**Kick-off: household nail nippers**

Our retail customers want plier-type nippers for people with thick or ingrown toenails, and for trimming dead skin. Ordinary clippers don't open wide enough, and many of these users have weak hands. Plan for 100,000 a year. It is a cheap product, so cost comes first wherever function allows.

**Use**
- One hand works it. It cuts close to the skin, with at least 11 mm of cutting edge.
- The points open at least 5 mm. Open, the tool measures no more than 80 mm across the handles, for small hands.
- A 110 N squeeze gives at least 275 N at the middle of the edges. The points must bear the same squeeze when a thick nail sits on their last 2 mm.
- A full 300 N grip must not leave the tool bent.
- The edges meet within 0.05 mm along their length.
- It opens fully by itself after each bite. Closing it on nothing takes no more than 10 N at the grip, even when the tool has been wiped dry.

**Storage and surroundings**
- It lives in a damp bathroom or a wash bag and is wiped with alcohol after use. It must not rust.
- In the bag it stays shut, with the points covered and touching nothing.
- Ready for the bag, it is no more than 135 mm long, 60 mm wide and 14 mm thick. It weighs no more than 65 g.

It mates with no other product.

**Making it**
We are a hand-tool and manicure-goods maker. We have presses, turning, milling, drop hammers, heat treatment, grinding, polishing and an assembly line. Regular suppliers do castings, plastic mouldings, springs and wire forms, sintered parts, fasteners, plating and packaging.

Please come back with a layout, sizes, a process for each piece, and an honest check against every line above.

**Design reasoning**

**What the hand and the nail ask for**

Three load cases follow from the brief. A working squeeze of 110 N must become 275 N at the edges, a ratio of 2.5. A full grip of 300 N must not bend anything. The third case is a thick nail on the last 2 mm, where a little metal takes the whole bite.

I take the hand to bear 62 mm behind the pivot. The datum is the pivot axis, with the jaws toward -x.

**One joint, and a short edge**

A compound linkage would multiply the squeeze further, but it adds levers and pivots to a cheap tool. One joint is enough if the edges stay close to it. They run from 15.6 to 28.5 mm ahead of the pivot, so they are 12.9 mm long with their middle at 22 mm. The ratio is 62/22 = 2.8, and 110 N gives just over 300 N. A 20 mm edge from the same heel would have its middle at 25.6 mm and a ratio of 2.4, which is too low.

Opening the points 5 mm takes about 10 degrees. The 80 mm hand span is used up at about 20. I choose 13 degrees, which gives 6.5 mm at the points and about 70 mm across the handles. The front shoulders of the joint meet the laps there and form the stop.

**A lap joint that keeps the edges level**

In a box joint one half passes through the other. That splits the 5.5 mm head into three layers of about 1.8 mm, and one half must be threaded through its mate. A lap joint gives each half 2.75 mm and goes together from above.

Its weakness is rocking, so the lap faces are wide, reaching 8.8 mm from the pivot, and run on an oil film of 0.005 mm. The points can then rock 0.005 × 28.5/8.8 = 0.016 mm each way.

The rivet is plain, turned from bar, with a 90-degree countersunk head at each end. The two cones draw the laps together as the tail is spun down, until the joint just drags. Its shank has 0.04 mm of play in one half, and its tail swells tight in the other. At full grip it carries 300 + 300 × 2.8 = 1,140 N. On 12.3 mm² that is 93 MPa in shear. A nail at the heel makes it 300 + 300 × 62/15.6 = 1,490 N, or 121 MPa, and soft 304 stainless yields at about 0.58 × 205 = 119 MPa. The shank must be thicker.

**Jaws that cut flush**

The edges lie at the underside, so the backs rest on the toe. A 45-degree bevel rises from each edge into a hollow that takes the clipping. Edges and backs curve down on an 80 mm radius to follow a nail. Behind the heel each jaw stands back 0.8 mm, so only the ground edges meet. Each jaw ends 1 mm wide, a compromise between reaching into a nail corner and bearing the bite.

A thick nail on the last 2 mm takes 110 × 62/27.5 = 248 N. Points 0.6 mm wide would see an estimated 1,450 MPa at their outer corners, against a yield of about 1,350. That is 2 mm from the end, where such a jaw is 1.77 mm across. The stress goes with the moment over the cube of this width. With 1 mm points the worst place is 2.5 mm from the end, where the moment is 1.5 times as large and the jaw 2.32 mm across. That gives 1,450 × 1.5 × (1.77/2.32)³ = about 970 MPa.

**Handles and their necks**

The weakest neck section, about 13.5 mm behind the pivot, is roughly 4.5 mm deep and 5.5 mm thick. At 300 N it sees 300 × 48.5 = 14,550 N mm, or about 780 MPa. Soft stainless would bend, so both halves are 420 stainless, hardened to 48 to 52 HRC, which the edges need as well.

Stamping from 5.5 mm plate would be cheap, but it leaves a 5.5 mm strip to press into the palm. Drop forging lets the handles swell to 11.6 mm tall while staying shallow, which keeps the mass down. Investment casting could make the shape too, but it needs a wax pattern and its share of a ceramic shell for every piece, 200,000 times a year.

Forging asks for a parting in the middle plane and rounded outsides. Head, lap, hollow, cap groove and roller track are then milled. After hardening, the laps, running bore and edges are ground. The palm's handle is a plain bow; the fingers' handle has a wave that places them.

**Opening by itself**

A pair of leaf springs would work, but they need fixing to both handles and trap debris between them. I choose one loop of 1.2 mm wire, hinged in a boss on the palm's handle. It pushes the other handle through a roller.

A loop hinged on one axis would simply swing. Its two ends therefore turn in separate holes 3.3 mm out of line. The loop then has one angle of rest, and swinging it away draws one leg against the other. Shutting the handles does that: the roller runs about 20 mm along the smooth inner face and loads the wire. The bends are formed 2 to 17 degrees off the angles at which they sit, and the knees preload the loop.

The track pushes at 23 degrees or more off the loop's line, so the loop doesn't wedge. I estimate 64 N mm of torque when shut. With the hole 40.8 mm from the roller, the push is 64/(40.8 × sin 23°) = 4 N.

The wire is hard-drawn 301 stainless, bent on a wire former. The roller is a close coil of 0.4 mm wire of the same steel. A turned bush would need a 1.4 mm bore drilled in every piece.

The boss is slotted with one pass of a 25 mm disc cutter, 4.6 mm wide. That takes the 4.4 mm tall hooked ends upright. Pushed back past centre, the loop folds onto its own handle.

**Covering the points and keeping the tool shut**

A catch on the handles would keep the tool shut but leave the points bare. A soft cap does both jobs. It is moulded in LDPE with 1 mm walls, and its sides are 0.2 mm closer together than the head is wide. That grip eases as the LDPE creeps, and friction alone could then let the cap bare the points in the bag. So a bead in each side wall, 0.3 mm proud, snaps into a groove 0.5 mm deep in the side of each jaw. A mouth closed all round would be too stiff to let the beads pass. Two slits in each side wall therefore free a tongue 3.2 mm high, which bends 4.3 mm ahead of its bead. Its strain is 1.5 × 1 × 0.3/4.3² = 2.4%, which LDPE bears. The slits end short of the edges, and the roof still ties the side walls together. At full grip on the last 2 mm the jaw sees 300 × 62/27.5 × 16.8 = 11,360 N mm at the groove. On a section modulus of about 21 mm³ that is 540 MPa, and perhaps twice as much at the root of the groove, which the hardened steel bears. Two ledges carry the head, so the floor stays 1.2 mm below the points. The nose is 2 mm ahead of them, and the falling roof touches the jaws first. Moulding asks for draft and an even wall. Fins on the core leave the slits open to the mouth. The beads are a slight undercut, which the tongues spring over as the cap leaves the core.

**Putting it together**

No catalogue parts are needed, only bar, wire and granulate.

1. Oil the laps and lay the finger half on the palm half.
2. Push the rivet in from above and spin its tail.
3. Work the joint free, sand the heads flush, degrease, passivate and oil.
4. Take the spring, which comes off the wire former with the roller already on its cross bar.
5. With the jaws open, push each hooked end into the slot and let it spring out into its hole.
6. Try the return, shut the jaws and push the cap on until it snaps.

**Check against the brief**

| Target | Verdict |
|---|---|
| 135 × 60 × 14 mm, capped | Met: 118.5 × 52.2 × 12.2 mm |
| 65 g | Met: 56 g |
| 11 mm of edge, close cut | Met: 12.9 mm, edges at the underside |
| 5 mm opening, 80 mm span | Met: 6.5 mm and about 70 mm |
| 275 N from 110 N | To be tested when oiled: just over 300 N by leverage, and about 290 N after the 6 N that closing takes, less the rivet's friction under load. Missed when dry: closing can take 15 N, which leaves about 270 N |
| Points bear 110 N of squeeze on their last 2 mm | Met by estimate: about 970 MPa at their outer corners, against a yield of about 1,350 |
| 300 N grip leaves no bend | Missed with a thick nail on the last 2 mm: 970 × 300/110 = 2,650 MPa bends the points. At the heel the rivet is at yield. Elsewhere to be tested: the necks hold with the hand on the bow, at 780 MPa against 1,350, but the square corners of the lap shoulders may yield locally and would then need a radius, and the same grip on the very ends of the handles brings the necks near yield |
| Edges within 0.05 mm | To be tested: rocking takes 0.03 mm, and grinding tolerance can use the rest, so each pair is checked against a light |
| One hand works it | To be tested with the return: the hand only squeezes. The cap takes the other hand |
| Opens fully by itself | To be tested when oiled: an estimated 2.3 N at the grip when shut, but only 0.4 N at the open stop. Missed when dry, as friction then adds up to 9 N to closing |
| Closes with 10 N, even dry | Missed when dry: an estimated 6 N oiled, up to 15 N dry |
| No rust | To be tested: all the metal is stainless |
| Points covered and clear, tool held shut | Points met: about 1 mm clear with the cap pushed home. The hold is to be tested |
| Cheap at 100,000 a year | Not costed: pieces, tooling and assembly must be priced before release |

**Trade-offs, and what must change**

- Points 1 mm wide bear a thick nail, but reach less far into a corner than 0.6 mm ones would. Ingrown corners and dead skin have to be tried on users.
- To bear a full grip on their last 2 mm, the points must be wider still. Whether they have to is a question for the buyer, and it stays open.
- The return is weak near the open stop, and dry ends can stick in their holes. The joint must be set free and kept oiled, and every tool's return is tried. Alcohol strips the oil, so a pair of leaf springs must replace the loop and roller, at the cost of a fixing on each handle and a place for debris. They have to close with 5 N dry and still open the tool fully, which leaves 105 × 2.8 = 294 N at the edges, less what the dry rivet rubs away under load, so bite and return have to be tested dry. The sizes of the leaves and their fixings are still to be worked out.
- The wire has almost no margin while it folds over centre, and about 2 N is enough to fold it.
- The lower wire end can stand up to 0.2 mm out of the boss and scratch the hand, until the loop goes.
- The cap's beads cost a cut in each half, and their tongues press with only about 0.6 N each. If they let go, the points lie bare in the bag, so their hold against the leaf springs has to be tested after ageing.

The model that follows still has the wire loop and its roller. I won't release it until the leaf springs replace them and the rivet is thicker.

design.py (build123d, millimetres) builds the pieces and their assembly, and ends with product, the parts list, where each made piece names the folder of its shop programs. Its other words: bodies: what moves as one, the first standing still; joins: how the copies of a body hold; joints: a tree, each at 0 in the pose drawn; after: joints that move first; holds_by: the pair that keeps a setting, or hand, or load; loose: taken away before the rest moves; flexible: thin and springy; stops: copies that meet at the end of a range; followers: pushed along until they touch; order: each copy with the way it comes from, and how far; show: about six seconds of the product at work; stands: false if it is held, hung or bolted down; set: formed after fitting; bends: pressed aside as the other moves; in_place: wound, tied or threaded where it sits; yearly: how many are made in a year; spec: the ratings, loads, sizes and flows of such a product.

FILE: design.py
"""Nail nipper: two forged halves on a flush rivet, a wire spring with a roller, and a tip cap."""
from math import atan, cos, radians, sin, sqrt, tan

from build123d import *


# The halves lie about the pivot, jaws toward -x, with the lap faces at z = 0.
HEAD_T = 5.5
HEAD_END = (11.5, 6.8)  # where the flat side of the head runs out into the neck
RUN_OUT_R = 6
LAP_R = 8.8  # a lap ends here, before and behind the pivot
LAP_CORNER_Y = 6.7
SHOULDER_R = 9.2
LAP_PLAY = 0.005  # an oil film: the rivet draws the laps together
CROTCH_Y = 0.6
CORNER_R = 1.7  # inside corners of the outline
OPENING = 13  # degrees, until the front shoulders meet the laps
FLAT_END = 20  # the flat faces have run out of the neck by here

JAW_ROOT = (-9, 6.4)
TIP_X = -28.5
TIP_W = 1  # bears a thick nail on the last 2 mm
HEEL_X = -15  # the bevels run from here to the tip
EDGE_END = HEEL_X - 0.6  # the edges meet up to here, so that only ground metal touches
EDGE_R = 80  # edges and backs curve down toward the tip, to the shape of a nail
EDGE_SWEEP = 11  # degrees of that curve, which runs out past the tip
EDGE_CENTRE = Vector(HEEL_X, 0, -HEAD_T / 2 - EDGE_R)
RELIEF = 0.8  # each jaw stands back behind its heel
BEVEL = 45
SLOPE_X = -10  # the tops of the jaws fall from here toward the tip
SLOPE = 10
EDGE_LAND = 0.3  # the hollow is milled this far above the edge, then the bevel is ground

# Inner face of a handle: corners (x, y, radius) after the crotch.
PLAIN_FACE = [(24, 6.2, 40), (39.3, 17.8, 3), (43.3, 14, 2.6), (57, 23.4, 18), (70, 23.3, 60), (89, 19.5, 0)]
# The bow runs out level under the roller: it pushes 23 degrees or more off the loop's line, and can't wedge it
WAVED_FACE = [(25, 6.6, 55), (44.5, 18.6, 20), (54.5, 21.1, 38), (63, 21, 14), (70.5, 19, 18), (82.5, 22.2, 8), (89, 19.4, 0)]
# Forged body of a handle: rows (x, inner y, outer y, half height).
# The waved handle has the same full neck as the plain one, to bear a full grip on its bow
NECK = [(8, 0.4, 7.9, 3.8), (12, 1.8, 8.1, 3.6), (16, 3.2, 9, 3), (20, 4.8, 10.7, 2.7)]
PLAIN_ROWS = NECK + [
    (26, 7.9, 13.9, 3.2), (32, 11.6, 17.8, 3.9), (38, 13.6, 21.8, 4.8),
    (44, 14, 25.2, 5.6), (50, 17.6, 27.2, 5.8), (56, 21.4, 27.8, 5.5), (62, 23, 27.9, 5.2),
    (68, 23, 27.4, 4.7), (74, 22.3, 26.2, 4), (80, 21.2, 24.3, 3.2), (84, 20.4, 22.6, 2.6),
    (86, 20, 21.5, 1.9), (87, 19.8, 20.7, 0.9)]
WAVED_ROWS = NECK + [
    (26, 7.5, 13, 3.1), (32, 10.9, 15.8, 3.8), (38, 14.7, 19.1, 4.7),
    (44, 18.1, 22.2, 5.4), (50, 20, 23.8, 5.6), (56, 20.9, 24.3, 5.4), (62, 20.9, 24.1, 5.2),
    (68, 19.8, 23.6, 4.8), (74, 19.9, 23.8, 4), (80, 21.4, 24.2, 3.2), (84, 21.4, 23.8, 2.8),
    (86, 20.6, 23, 2.2), (87, 20.2, 22, 1.2)]
CROWN = 0.1  # the highest line lies this far across a row
DOME = [(0, 1), (0.8, 1), (1.2, 0.85)]  # control points from the crown outward, as shares of the dome's depth and height
FACE_REACH = 1.8  # the body runs this far past a row's inner y, and the inner face trims it
DRAFT = 5
GRIP_X = 62  # where the hand bears
MID_Z = max(row[3] for row in PLAIN_ROWS)

# A plain rivet with two countersunk heads, both flush. Its tail is spun down until the laps just drag.
RIVET_HEAD_D = 5.3
BORE_D = 4
RIVET_PLAY = 0.04  # in the track half; the tail swells tight in the spring half

# The spring's ends turn in two holes that are out of line, and the holes keep them upright.
# Swinging the loop back draws its lower leg out against its upper one. Oiled, the handles shut with 6 N at the grip,
# and open with 2.3 N, falling to 0.4 N at the stop. Pushed further back, the loop passes centre and lies folded on its own handle.
WIRE_D = 1.2
UPPER_HOLE = Vector(44.1, -17.6)
HOLE_OFFSET = 3.3
SQUARE_ANGLE = 120  # from +x: the loop would stand square to the line between the holes
LOWER_HOLE = UPPER_HOLE + Vector(HOLE_OFFSET, 0).rotate(Axis.Z, SQUARE_ANGLE + 90)
HOLE_D = 1.25
HOLE_MOUTH_D = 1.8  # a flat mouth, which gives the drill a square start
MOUTH_Z = 4.55  # its floor
PIN_Z = 4.8  # the wire's ends stand out of that floor, so that they bear in the whole hole
ROOT_Z = 1  # the legs draw together inside the boss
SLOT_W = 4.6  # takes a hooked end upright; pinched, the legs pass side by side
SLOT_R = 12.5
SLOT_CENTRE = Vector(47, -9.5)
UPPER_KNEES = [(47.9, -2.6, 1.5), (58.3, 13.2, 3.1)]
LOWER_KNEES = [(47.2, -1.7, -3.4), (58.8, 14.3, -4.7)]
KNEE_R = 4
HOOK_R = 1.2
BAR_CORNER_R = 1.5
BAR_L = 6.5  # its straight is longer than the roller, which leaves room for the bending tool
BAR_SLANT = 0.4  # within the roller's play, against the lean that the preload gives the bar
BAR_Z = -1.5  # the roller runs below the middle of the track when shut, and above it when open
# Each bend is formed some degrees further than it sits. The knees preload the loop, and the
# lower leg's deep knee gives as it folds; the hooks keep it at its height, and its ends out in their holes
FREE = [7, 2, -8, -5, 4, -4, 17, -2]
SWING = [-66, 40]  # from lying on its own handle to wide open

# The roller is a close-wound coil on the cross bar; it runs on the smooth inner face of the waved handle.
ROLLER_D = 2.2  # 0.2 of play on the wire lets it lie flat on the track when shut
ROLLER_WIRE = 0.4
ROLLER_PITCH = 0.41
ROLLER_TURNS = 7
ROLLER_X = 60
TRACK = Vector(WAVED_FACE[2][:2]), Vector(WAVED_FACE[3][:2])
TRACK_ANGLE = atan((TRACK[1].Y - TRACK[0].Y) / (TRACK[1].X - TRACK[0].X))
ROLLER_AT = Vector(ROLLER_X, TRACK[0].Y + (ROLLER_X - TRACK[0].X) * tan(TRACK_ANGLE) - ROLLER_D / 2 / cos(TRACK_ANGLE), BAR_Z)

# The soft cap grips the sides of the shut head and holds the jaws together.
# Two ledges carry the head, and the falling roof seats on the tops of the jaws before the points reach the nose.
CAP_MOUTH_X = -5.5
CAP_NOSE_X = -31.5
CAP_NOSE_W = 3.4
CAP_WALL = 1
CAP_GRIP = 0.1  # each side wall is this much closer than the head
CAP_ROOM = 0.2  # above and below the head at the mouth
CAP_EDGE_ROOM = 2.6  # under the head: the floor stays 1.2 clear of the points
CAP_DRAFT = 0.6
CAP_DROP = 5.7  # of its top at the nose
CAP_EDGE_R = 1.2
CAP_INSIDE_R = 0.3
LEDGE_Y = 5.3  # the drooping points pass between the ledges
LEDGE_T = 0.5
# A bead in each side wall snaps into a groove in each jaw, so that the cap stays on when its grip has eased
SNAP_X = -10.7
GROOVE_R = 1.2
GROOVE_DEPTH = 0.5
BEAD_ROOM = 0.1  # between bead and groove
BEAD_L = 3
TONGUE_H = 3.2  # each bead sits on a tongue between two slits, which lets it spring over the jaw
SLIT_W = 0.5
SLIT_END = -15  # short of the edges
CAP_TRAVEL = 32
REST_Z = HEAD_T / 2 + CAP_EDGE_ROOM + CAP_WALL  # of the lap faces over the floor

SIDE_SLOPE = (HEAD_END[1] - JAW_ROOT[1]) / (HEAD_END[0] - JAW_ROOT[0])


def head_side(x):
    """Half the width of the head at x."""
    return JAW_ROOT[1] + (x - JAW_ROOT[0]) * SIDE_SLOPE


def snap_places():
    """The upright axes of the grooves in the jaws, which the cap's beads share."""
    y = head_side(SNAP_X) + GROOVE_R - GROOVE_DEPTH
    return [(SNAP_X, y), (SNAP_X, -y)]


def outline(face, corner_r=CORNER_R):
    """The outline of a half whose handle lies toward +y: from the handle's end, round the head, to the neck."""
    lap_corner = (sqrt(LAP_R**2 - LAP_CORNER_Y**2), -LAP_CORNER_Y)
    crotch = (sqrt(LAP_R**2 - CROTCH_Y**2), CROTCH_Y)
    # The stop face lies flat on the other half's shoulder when the jaws are wide open.
    stop = radians(OPENING)
    stop_y = head_side(-LAP_R)
    stop_outer = (-(SHOULDER_R - stop_y * sin(stop)) / cos(stop), stop_y)
    stop_inner = (-LAP_R, (SHOULDER_R - LAP_R * cos(stop)) / sin(stop))
    jaw_root, relief = (JAW_ROOT[0], -JAW_ROOT[1]), (EDGE_END + 3 * RELIEF, -RELIEF)
    with BuildLine() as line:
        FilletPolyline(*[c[:2] for c in face[::-1]], crotch, radius=[c[2] for c in face[-2::-1]])
        RadiusArc(crotch, lap_corner, LAP_R)
        fillet(line.vertices().sort_by_distance(crotch)[0], corner_r)
        Line(lap_corner, jaw_root)
        TangentArc(jaw_root, (TIP_X, -TIP_W), tangent=(-1, SIDE_SLOPE))
        Polyline((TIP_X, -TIP_W), (TIP_X, 0), (EDGE_END, 0), relief)
        FilletPolyline(relief, (-LAP_R, -RELIEF), stop_inner, radius=corner_r)
        Polyline(stop_inner, stop_outer, HEAD_END)
        JernArc(HEAD_END, (HEAD_END[0] - stop_outer[0], HEAD_END[1] - stop_y), RUN_OUT_R, 90)
    return line.wire()


def handle(rows):
    """The body of a handle, domed outside, before its inner face is trimmed."""
    with BuildPart() as body:
        for x, inner, outer, high in rows:
            crown = inner + CROWN * (outer - inner)
            dome = outer - crown
            parting = inner - FACE_REACH
            lean = parting + high * tan(radians(DRAFT))
            upper = [(crown + across * dome, up * high) for across, up in DOME]
            with BuildSketch(Plane.YZ.offset(x)):
                with BuildLine():
                    Bezier(*upper, *[(y, -z) for y, z in upper[::-1]])
                    for z in (high, -high):
                        Bezier((parting, 0), (lean, 0.9 * z), (lean, z), (crown, z))
                make_face()
        loft()
    return body.part


def half(face, rows):
    """A half with its handle toward +y and its lap on top."""
    edge = outline(face)
    neck, end = sorted([edge @ 0, edge @ 1], key=lambda p: p.X)
    outside = max(row[2] for row in rows) + 1
    with BuildPart() as body:
        add(handle(rows))
        with BuildSketch():
            with Locations((HEAD_END[0] - 2, 0)):
                Rectangle(HEAD_END[0] - TIP_X, 3 * HEAD_END[1], align=(Align.MAX, Align.CENTER))
        extrude(amount=HEAD_T, both=True)
        with BuildSketch():
            with BuildLine():
                add(edge)
                Polyline(neck, (neck.X, outside), (end.X, outside), end)
            make_face()
        extrude(amount=2 * MID_Z, both=True, mode=Mode.INTERSECT)
        # Lap: a straight shoulder in front, a round one behind
        with BuildSketch(Plane.XY.offset(LAP_PLAY / 2)):
            Circle(SHOULDER_R)
            Rectangle(SHOULDER_R, 2 * SHOULDER_R, align=(Align.MAX, Align.CENTER))
        extrude(amount=-MID_Z, mode=Mode.SUBTRACT)
    return body.part


def head_waste():
    """What is ground and milled off both heads: the faces above and below, the bevels, a cone at their heel, and the cap's grooves."""
    wide = 2 * HEAD_T / tan(radians(BEVEL))
    with BuildPart() as cut:
        with BuildSketch(Plane.XZ):
            top, front = HEAD_T / 2, TIP_X - 2
            with BuildLine():
                Polyline((FLAT_END, 2 * HEAD_T), (FLAT_END, top), (SLOPE_X, top),
                         (front, top - (SLOPE_X - front) * tan(radians(SLOPE))), (front, 2 * HEAD_T), close=True)
            make_face()
            with BuildLine():
                back = JernArc((HEEL_X, -top), (-1, 0), EDGE_R, EDGE_SWEEP)
                Polyline(back @ 1, (front, -2 * HEAD_T), (FLAT_END, -2 * HEAD_T), (FLAT_END, -top), back @ 0)
            make_face()
        extrude(amount=3 * HEAD_T, both=True)
        with BuildSketch(Plane.YZ.offset(HEEL_X)):
            Polygon((0, -HEAD_T / 2), (wide, 1.5 * HEAD_T), (-wide, 1.5 * HEAD_T), align=None)
        revolve(axis=Axis(EDGE_CENTRE, (0, -1, 0)), revolution_arc=EDGE_SWEEP)
        with Locations((HEEL_X, 0, EDGE_LAND - HEAD_T / 2)):
            Cone(0, HEAD_T, HEAD_T, rotation=(0, 0, 180), align=(Align.CENTER, Align.CENTER, Align.MIN))
        with Locations(*snap_places()):
            Cylinder(GROOVE_R, 2 * HEAD_T)
    return cut.part


def make_track_half():
    with BuildPart() as part:
        add(half(WAVED_FACE, WAVED_ROWS))
        add(head_waste(), mode=Mode.SUBTRACT)
        with Locations(Plane.XY.offset(HEAD_T / 2)):
            CounterSinkHole(BORE_D / 2, RIVET_HEAD_D / 2, counter_sink_angle=90)
    return part.part


def make_spring_half():
    with BuildPart() as part:
        add(half(PLAIN_FACE, PLAIN_ROWS), rotation=(180, 0, 0))
        add(head_waste(), mode=Mode.SUBTRACT)
        with Locations(-Plane.XY.offset(-HEAD_T / 2)):
            CounterSinkHole(BORE_D / 2, RIVET_HEAD_D / 2, counter_sink_angle=90)
        with Locations(SLOT_CENTRE):
            Cylinder(SLOT_R, SLOT_W, mode=Mode.SUBTRACT)
        for hole, way in ((UPPER_HOLE, 1), (LOWER_HOLE, -1)):
            with BuildSketch():
                with Locations(hole):
                    Circle(HOLE_D / 2)
            extrude(amount=way * 2 * MID_Z, mode=Mode.SUBTRACT)
            with Locations(hole + Vector(0, 0, way * (MOUTH_Z + MID_Z / 2))):
                Cylinder(HOLE_MOUTH_D / 2, MID_Z, mode=Mode.SUBTRACT)
    return part.part


def rivet_profile():
    """(r, z) of the rivet as set."""
    head, shank, tail, top = RIVET_HEAD_D / 2, (BORE_D - RIVET_PLAY) / 2, BORE_D / 2, HEAD_T / 2
    lap = -LAP_PLAY / 2
    return [(0, -top), (head, -top), (tail, head - tail - top), (tail, lap), (shank, lap),
            (shank, top - head + shank), (head, top), (0, top)]


def make_rivet():
    with BuildPart() as part:
        with BuildSketch(Plane.XZ):
            Polygon(*rivet_profile(), align=None)
        revolve(axis=Axis.Z)
    return part.part


def spring_corners():
    """Corners of the wire from its upper end to its lower, about the upper hole, and the radius at each bend."""
    legs = []
    for hole, knees, way in ((UPPER_HOLE, UPPER_KNEES, 1), (LOWER_HOLE, LOWER_KNEES, -1)):
        up = Vector(0, 0, way)
        bar_end = ROLLER_AT + Vector(0, BAR_SLANT, BAR_L) * way / 2
        places = [hole + up * PIN_Z, hole + up * ROOT_Z, *map(Vector, knees), bar_end]
        legs += [p - UPPER_HOLE for p in places][::way]
    radii = [HOOK_R, KNEE_R, KNEE_R, BAR_CORNER_R]
    return legs, radii + radii[::-1]


def make_wire_spring():
    corners, radii = spring_corners()
    with BuildPart() as part:
        with BuildLine():
            FilletPolyline(*corners, radius=radii)
        with BuildSketch(Plane(corners[0])):
            Circle(WIRE_D / 2)
        sweep()
    return part.part


def make_roller():
    high = ROLLER_TURNS * ROLLER_PITCH
    with BuildPart() as part:
        with BuildLine():
            coil = Helix(ROLLER_PITCH, high, (ROLLER_D - ROLLER_WIRE) / 2, center=(0, 0, -high / 2))
        with BuildSketch(Plane(coil @ 0, z_dir=coil % 0)):
            Circle(ROLLER_WIRE / 2)
        sweep(is_frenet=True)
    return part.part


def cap_form(wall):
    """The room inside the cap, or with its wall the outside: an ogive in plan, its top falling toward the nose."""
    wide, nose_x = head_side(CAP_MOUTH_X) - CAP_GRIP + wall, CAP_NOSE_X + CAP_WALL - wall
    nose_w = CAP_NOSE_W / 2 - 0.6 * (CAP_WALL - wall)
    grip_end = (JAW_ROOT[0] - 3, wide + (JAW_ROOT[0] - 3 - CAP_MOUTH_X) * SIDE_SLOPE)
    high, low, slope = HEAD_T / 2 + CAP_ROOM + wall, -HEAD_T / 2 - CAP_EDGE_ROOM - wall, tan(radians(CAP_DRAFT))
    roof_end = (JAW_ROOT[0], high + (JAW_ROOT[0] - CAP_MOUTH_X) * slope)
    with BuildPart() as form:
        with BuildSketch():
            with BuildLine():
                side = Line((CAP_MOUTH_X, wide), grip_end)
                TangentArc(grip_end, (nose_x, nose_w), tangent=side % 1)
                mirror(about=Plane.XZ)
                Line((nose_x, nose_w), (nose_x, -nose_w))
                Line((CAP_MOUTH_X, wide), (CAP_MOUTH_X, -wide))
            make_face()
        extrude(amount=2 * high, both=True)
        with BuildSketch(Plane.XZ):
            with BuildLine():
                roof = Line((CAP_MOUTH_X, high), roof_end)
                TangentArc(roof_end, (nose_x, high - CAP_DROP), tangent=roof % 1)
                Polyline((nose_x, high - CAP_DROP), (nose_x, low + (CAP_MOUTH_X - nose_x) * slope),
                         (CAP_MOUTH_X, low), (CAP_MOUTH_X, high))
            make_face()
        extrude(amount=2 * wide, both=True, mode=Mode.INTERSECT)
        corners = [e for e in form.edges() if e.center().X < nose_x + 1 or abs((e % 0.5).X) > 0.01]
        fillet(corners, CAP_EDGE_R if wall else CAP_INSIDE_R)
    return form.part


def cap_room():
    """The room less a bead and a ledge on each side wall; the ledge runs out where the wall turns in."""
    top = -HEAD_T / 2 - CAP_ROOM
    with BuildPart() as room:
        add(cap_form(0))
        for side in (1, -1):
            for x in (CAP_MOUTH_X + 1, CAP_NOSE_X):
                draft = (CAP_MOUTH_X - x) * tan(radians(CAP_DRAFT))
                with BuildSketch(Plane.YZ.offset(x)):
                    with Locations((side * 1.5 * LEDGE_Y, top - LEDGE_T / 2)):
                        Rectangle(LEDGE_Y + 2 * draft, LEDGE_T + 2 * draft)
            loft(mode=Mode.SUBTRACT)
        roots = [e for e in room.edges() if abs(e.center().Y) > LEDGE_Y and abs(e.center().Z - top) < 2 * LEDGE_T]
        fillet([e for e in roots if e.center().X < CAP_MOUTH_X - 1], CAP_INSIDE_R)
        with Locations(*snap_places()):
            Cylinder(GROOVE_R - BEAD_ROOM, BEAD_L, mode=Mode.SUBTRACT)
    return room.part


def make_tip_cap():
    with BuildPart() as part:
        add(cap_form(CAP_WALL))
        add(cap_room(), mode=Mode.SUBTRACT)
        with Locations(*[(SLIT_END, 0, way * (TONGUE_H + SLIT_W) / 2) for way in (1, -1)]):
            Box(CAP_MOUTH_X - SLIT_END + 1, 4 * LEDGE_Y, SLIT_W,
                align=(Align.MIN, Align.CENTER, Align.CENTER), mode=Mode.SUBTRACT)
    return part.part


def at(point):
    return [point.X, point.Y, point.Z + REST_Z]


if __name__ == "__main__":
    assembly = Compound(children=[
        Location((0, 0, REST_Z)) * make_spring_half(),  # Spring half-1
        Location((0, 0, REST_Z)) * make_track_half(),  # Track half-1
        Location((0, 0, REST_Z)) * make_rivet(),  # Rivet-1
        Location(at(UPPER_HOLE)) * make_wire_spring(),  # Wire spring-1
        Location(at(ROLLER_AT)) * make_roller(),  # Roller-1
        Location((0, 0, REST_Z)) * make_tip_cap(),  # Tip cap-1
    ])

product = {
    "name": "Nail nipper",
    "yearly": 100000,
    "pieces": {
        "Spring half": {"folder": "spring_half", "material": "stainless steel 420", "finish": "polished stainless steel"},
        "Track half": {"folder": "track_half", "material": "stainless steel 420", "finish": "polished stainless steel"},
        "Rivet": {"folder": "rivet", "material": "stainless steel 304", "finish": "polished stainless steel", "set": True},
        "Wire spring": {"folder": "wire_spring", "material": "stainless spring steel 301", "finish": "stainless steel", "flexible": True},
        "Roller": {"folder": "roller", "material": "stainless spring steel 301", "finish": "stainless steel"},
        "Tip cap": {"folder": "tip_cap", "material": "LDPE", "finish": "frosted clear", "flexible": True},
    },
    "bodies": {
        "spring half": ["Spring half-1", "Rivet-1"],
        "track half": ["Track half-1"],
        "spring": ["Wire spring-1"],
        "roller": ["Roller-1"],
        "cap": ["Tip cap-1"],
    },
    # Once riveted, the joint is worked free and the rivet sanded flush; the pair is passivated only then, and oiled
    "joins": [["Rivet-1", "Spring half-1", "stake"]],

    "joints": [
        {"name": "cap", "type": "slide", "on": "spring half", "moves": "cap", "at": [CAP_MOUTH_X, 0, REST_Z], "axis": [-1, 0, 0],
         "range": [0, CAP_TRAVEL], "loose": True, "holds_by": ["Tip cap-1", "Spring half-1"]},
        {"name": "open", "type": "hinge", "on": "spring half", "moves": "track half", "at": [0, 0, REST_Z], "axis": [0, 0, 1],
         "range": [0, OPENING], "after": {"cap": CAP_TRAVEL}},
        {"name": "swing", "type": "hinge", "on": "spring half", "moves": "spring", "at": at((UPPER_HOLE + LOWER_HOLE) / 2),
         "axis": [0, 0, 1], "range": SWING},
        {"name": "roll", "type": "hinge", "on": "spring", "moves": "roller", "at": at(ROLLER_AT), "axis": [0, 0, 1]},
    ],
    "stops": [
        {"joint": "open", "at": 0, "between": ["Track half-1", "Spring half-1"]},
        {"joint": "open", "at": OPENING, "between": ["Track half-1", "Spring half-1"]},
    ],
    # The two holes draw the legs against each other as the loop swings; the cap's beads spring over the jaws
    "bends": [["Wire spring-1", "Spring half-1"], ["Tip cap-1", "Spring half-1"], ["Tip cap-1", "Track half-1"]],
    # The wire's own strain presses the roller on the track; once folded past centre it stays away
    "followers": [{"joint": "swing", "between": ["Roller-1", "Track half-1"], "toward": 1}],
    "order": [
        {"put": ["Spring half-1"]},
        {"put": ["Track half-1"], "from": [0, 0, 1], "travel": 15},
        {"put": ["Rivet-1"], "from": [0, 0, 1], "travel": 10},
        # The wire former feeds the wire through the roller, and then bends the corner that shuts it in
        {"group": "spring", "steps": [{"put": ["Wire spring-1"]}, {"put": ["Roller-1"], "in_place": "threaded"}]},
        # With the jaws open, each hooked end is pushed down into the slot and springs out into its hole
        {"put": ["@spring"], "path": [[10, -1.7, 0], [0, 0, 15]]},
        {"put": ["Tip cap-1"], "from": [-1, 0, 0], "travel": CAP_TRAVEL},
    ],
    "show": [
        {"move": {"cap": CAP_TRAVEL}, "seconds": 1.2},
        {"move": {"open": OPENING}, "seconds": 1},
        {"move": {"open": 0}, "seconds": 0.8},
        {"move": {"open": OPENING}, "seconds": 1},
        {"move": {"open": 0}, "seconds": 0.8},
        {"move": {"cap": 0}, "seconds": 1.2},
    ],
    "stands": False,
    # The size is without the cap. A thick nail takes 305 N at the edges, 110 N at the grip.
    # A full grip is 300 N, and the palm holds the spring half against it.
    "spec": {"size": [115, 53, 12], "grams": 56, "loads": [
        {"joint": "open", "newtons": 110},
        {"on": "Track half-1", "newtons": 300, "way": [0, -1, 0], "at": [GRIP_X, 24.1, REST_Z]}]},
}
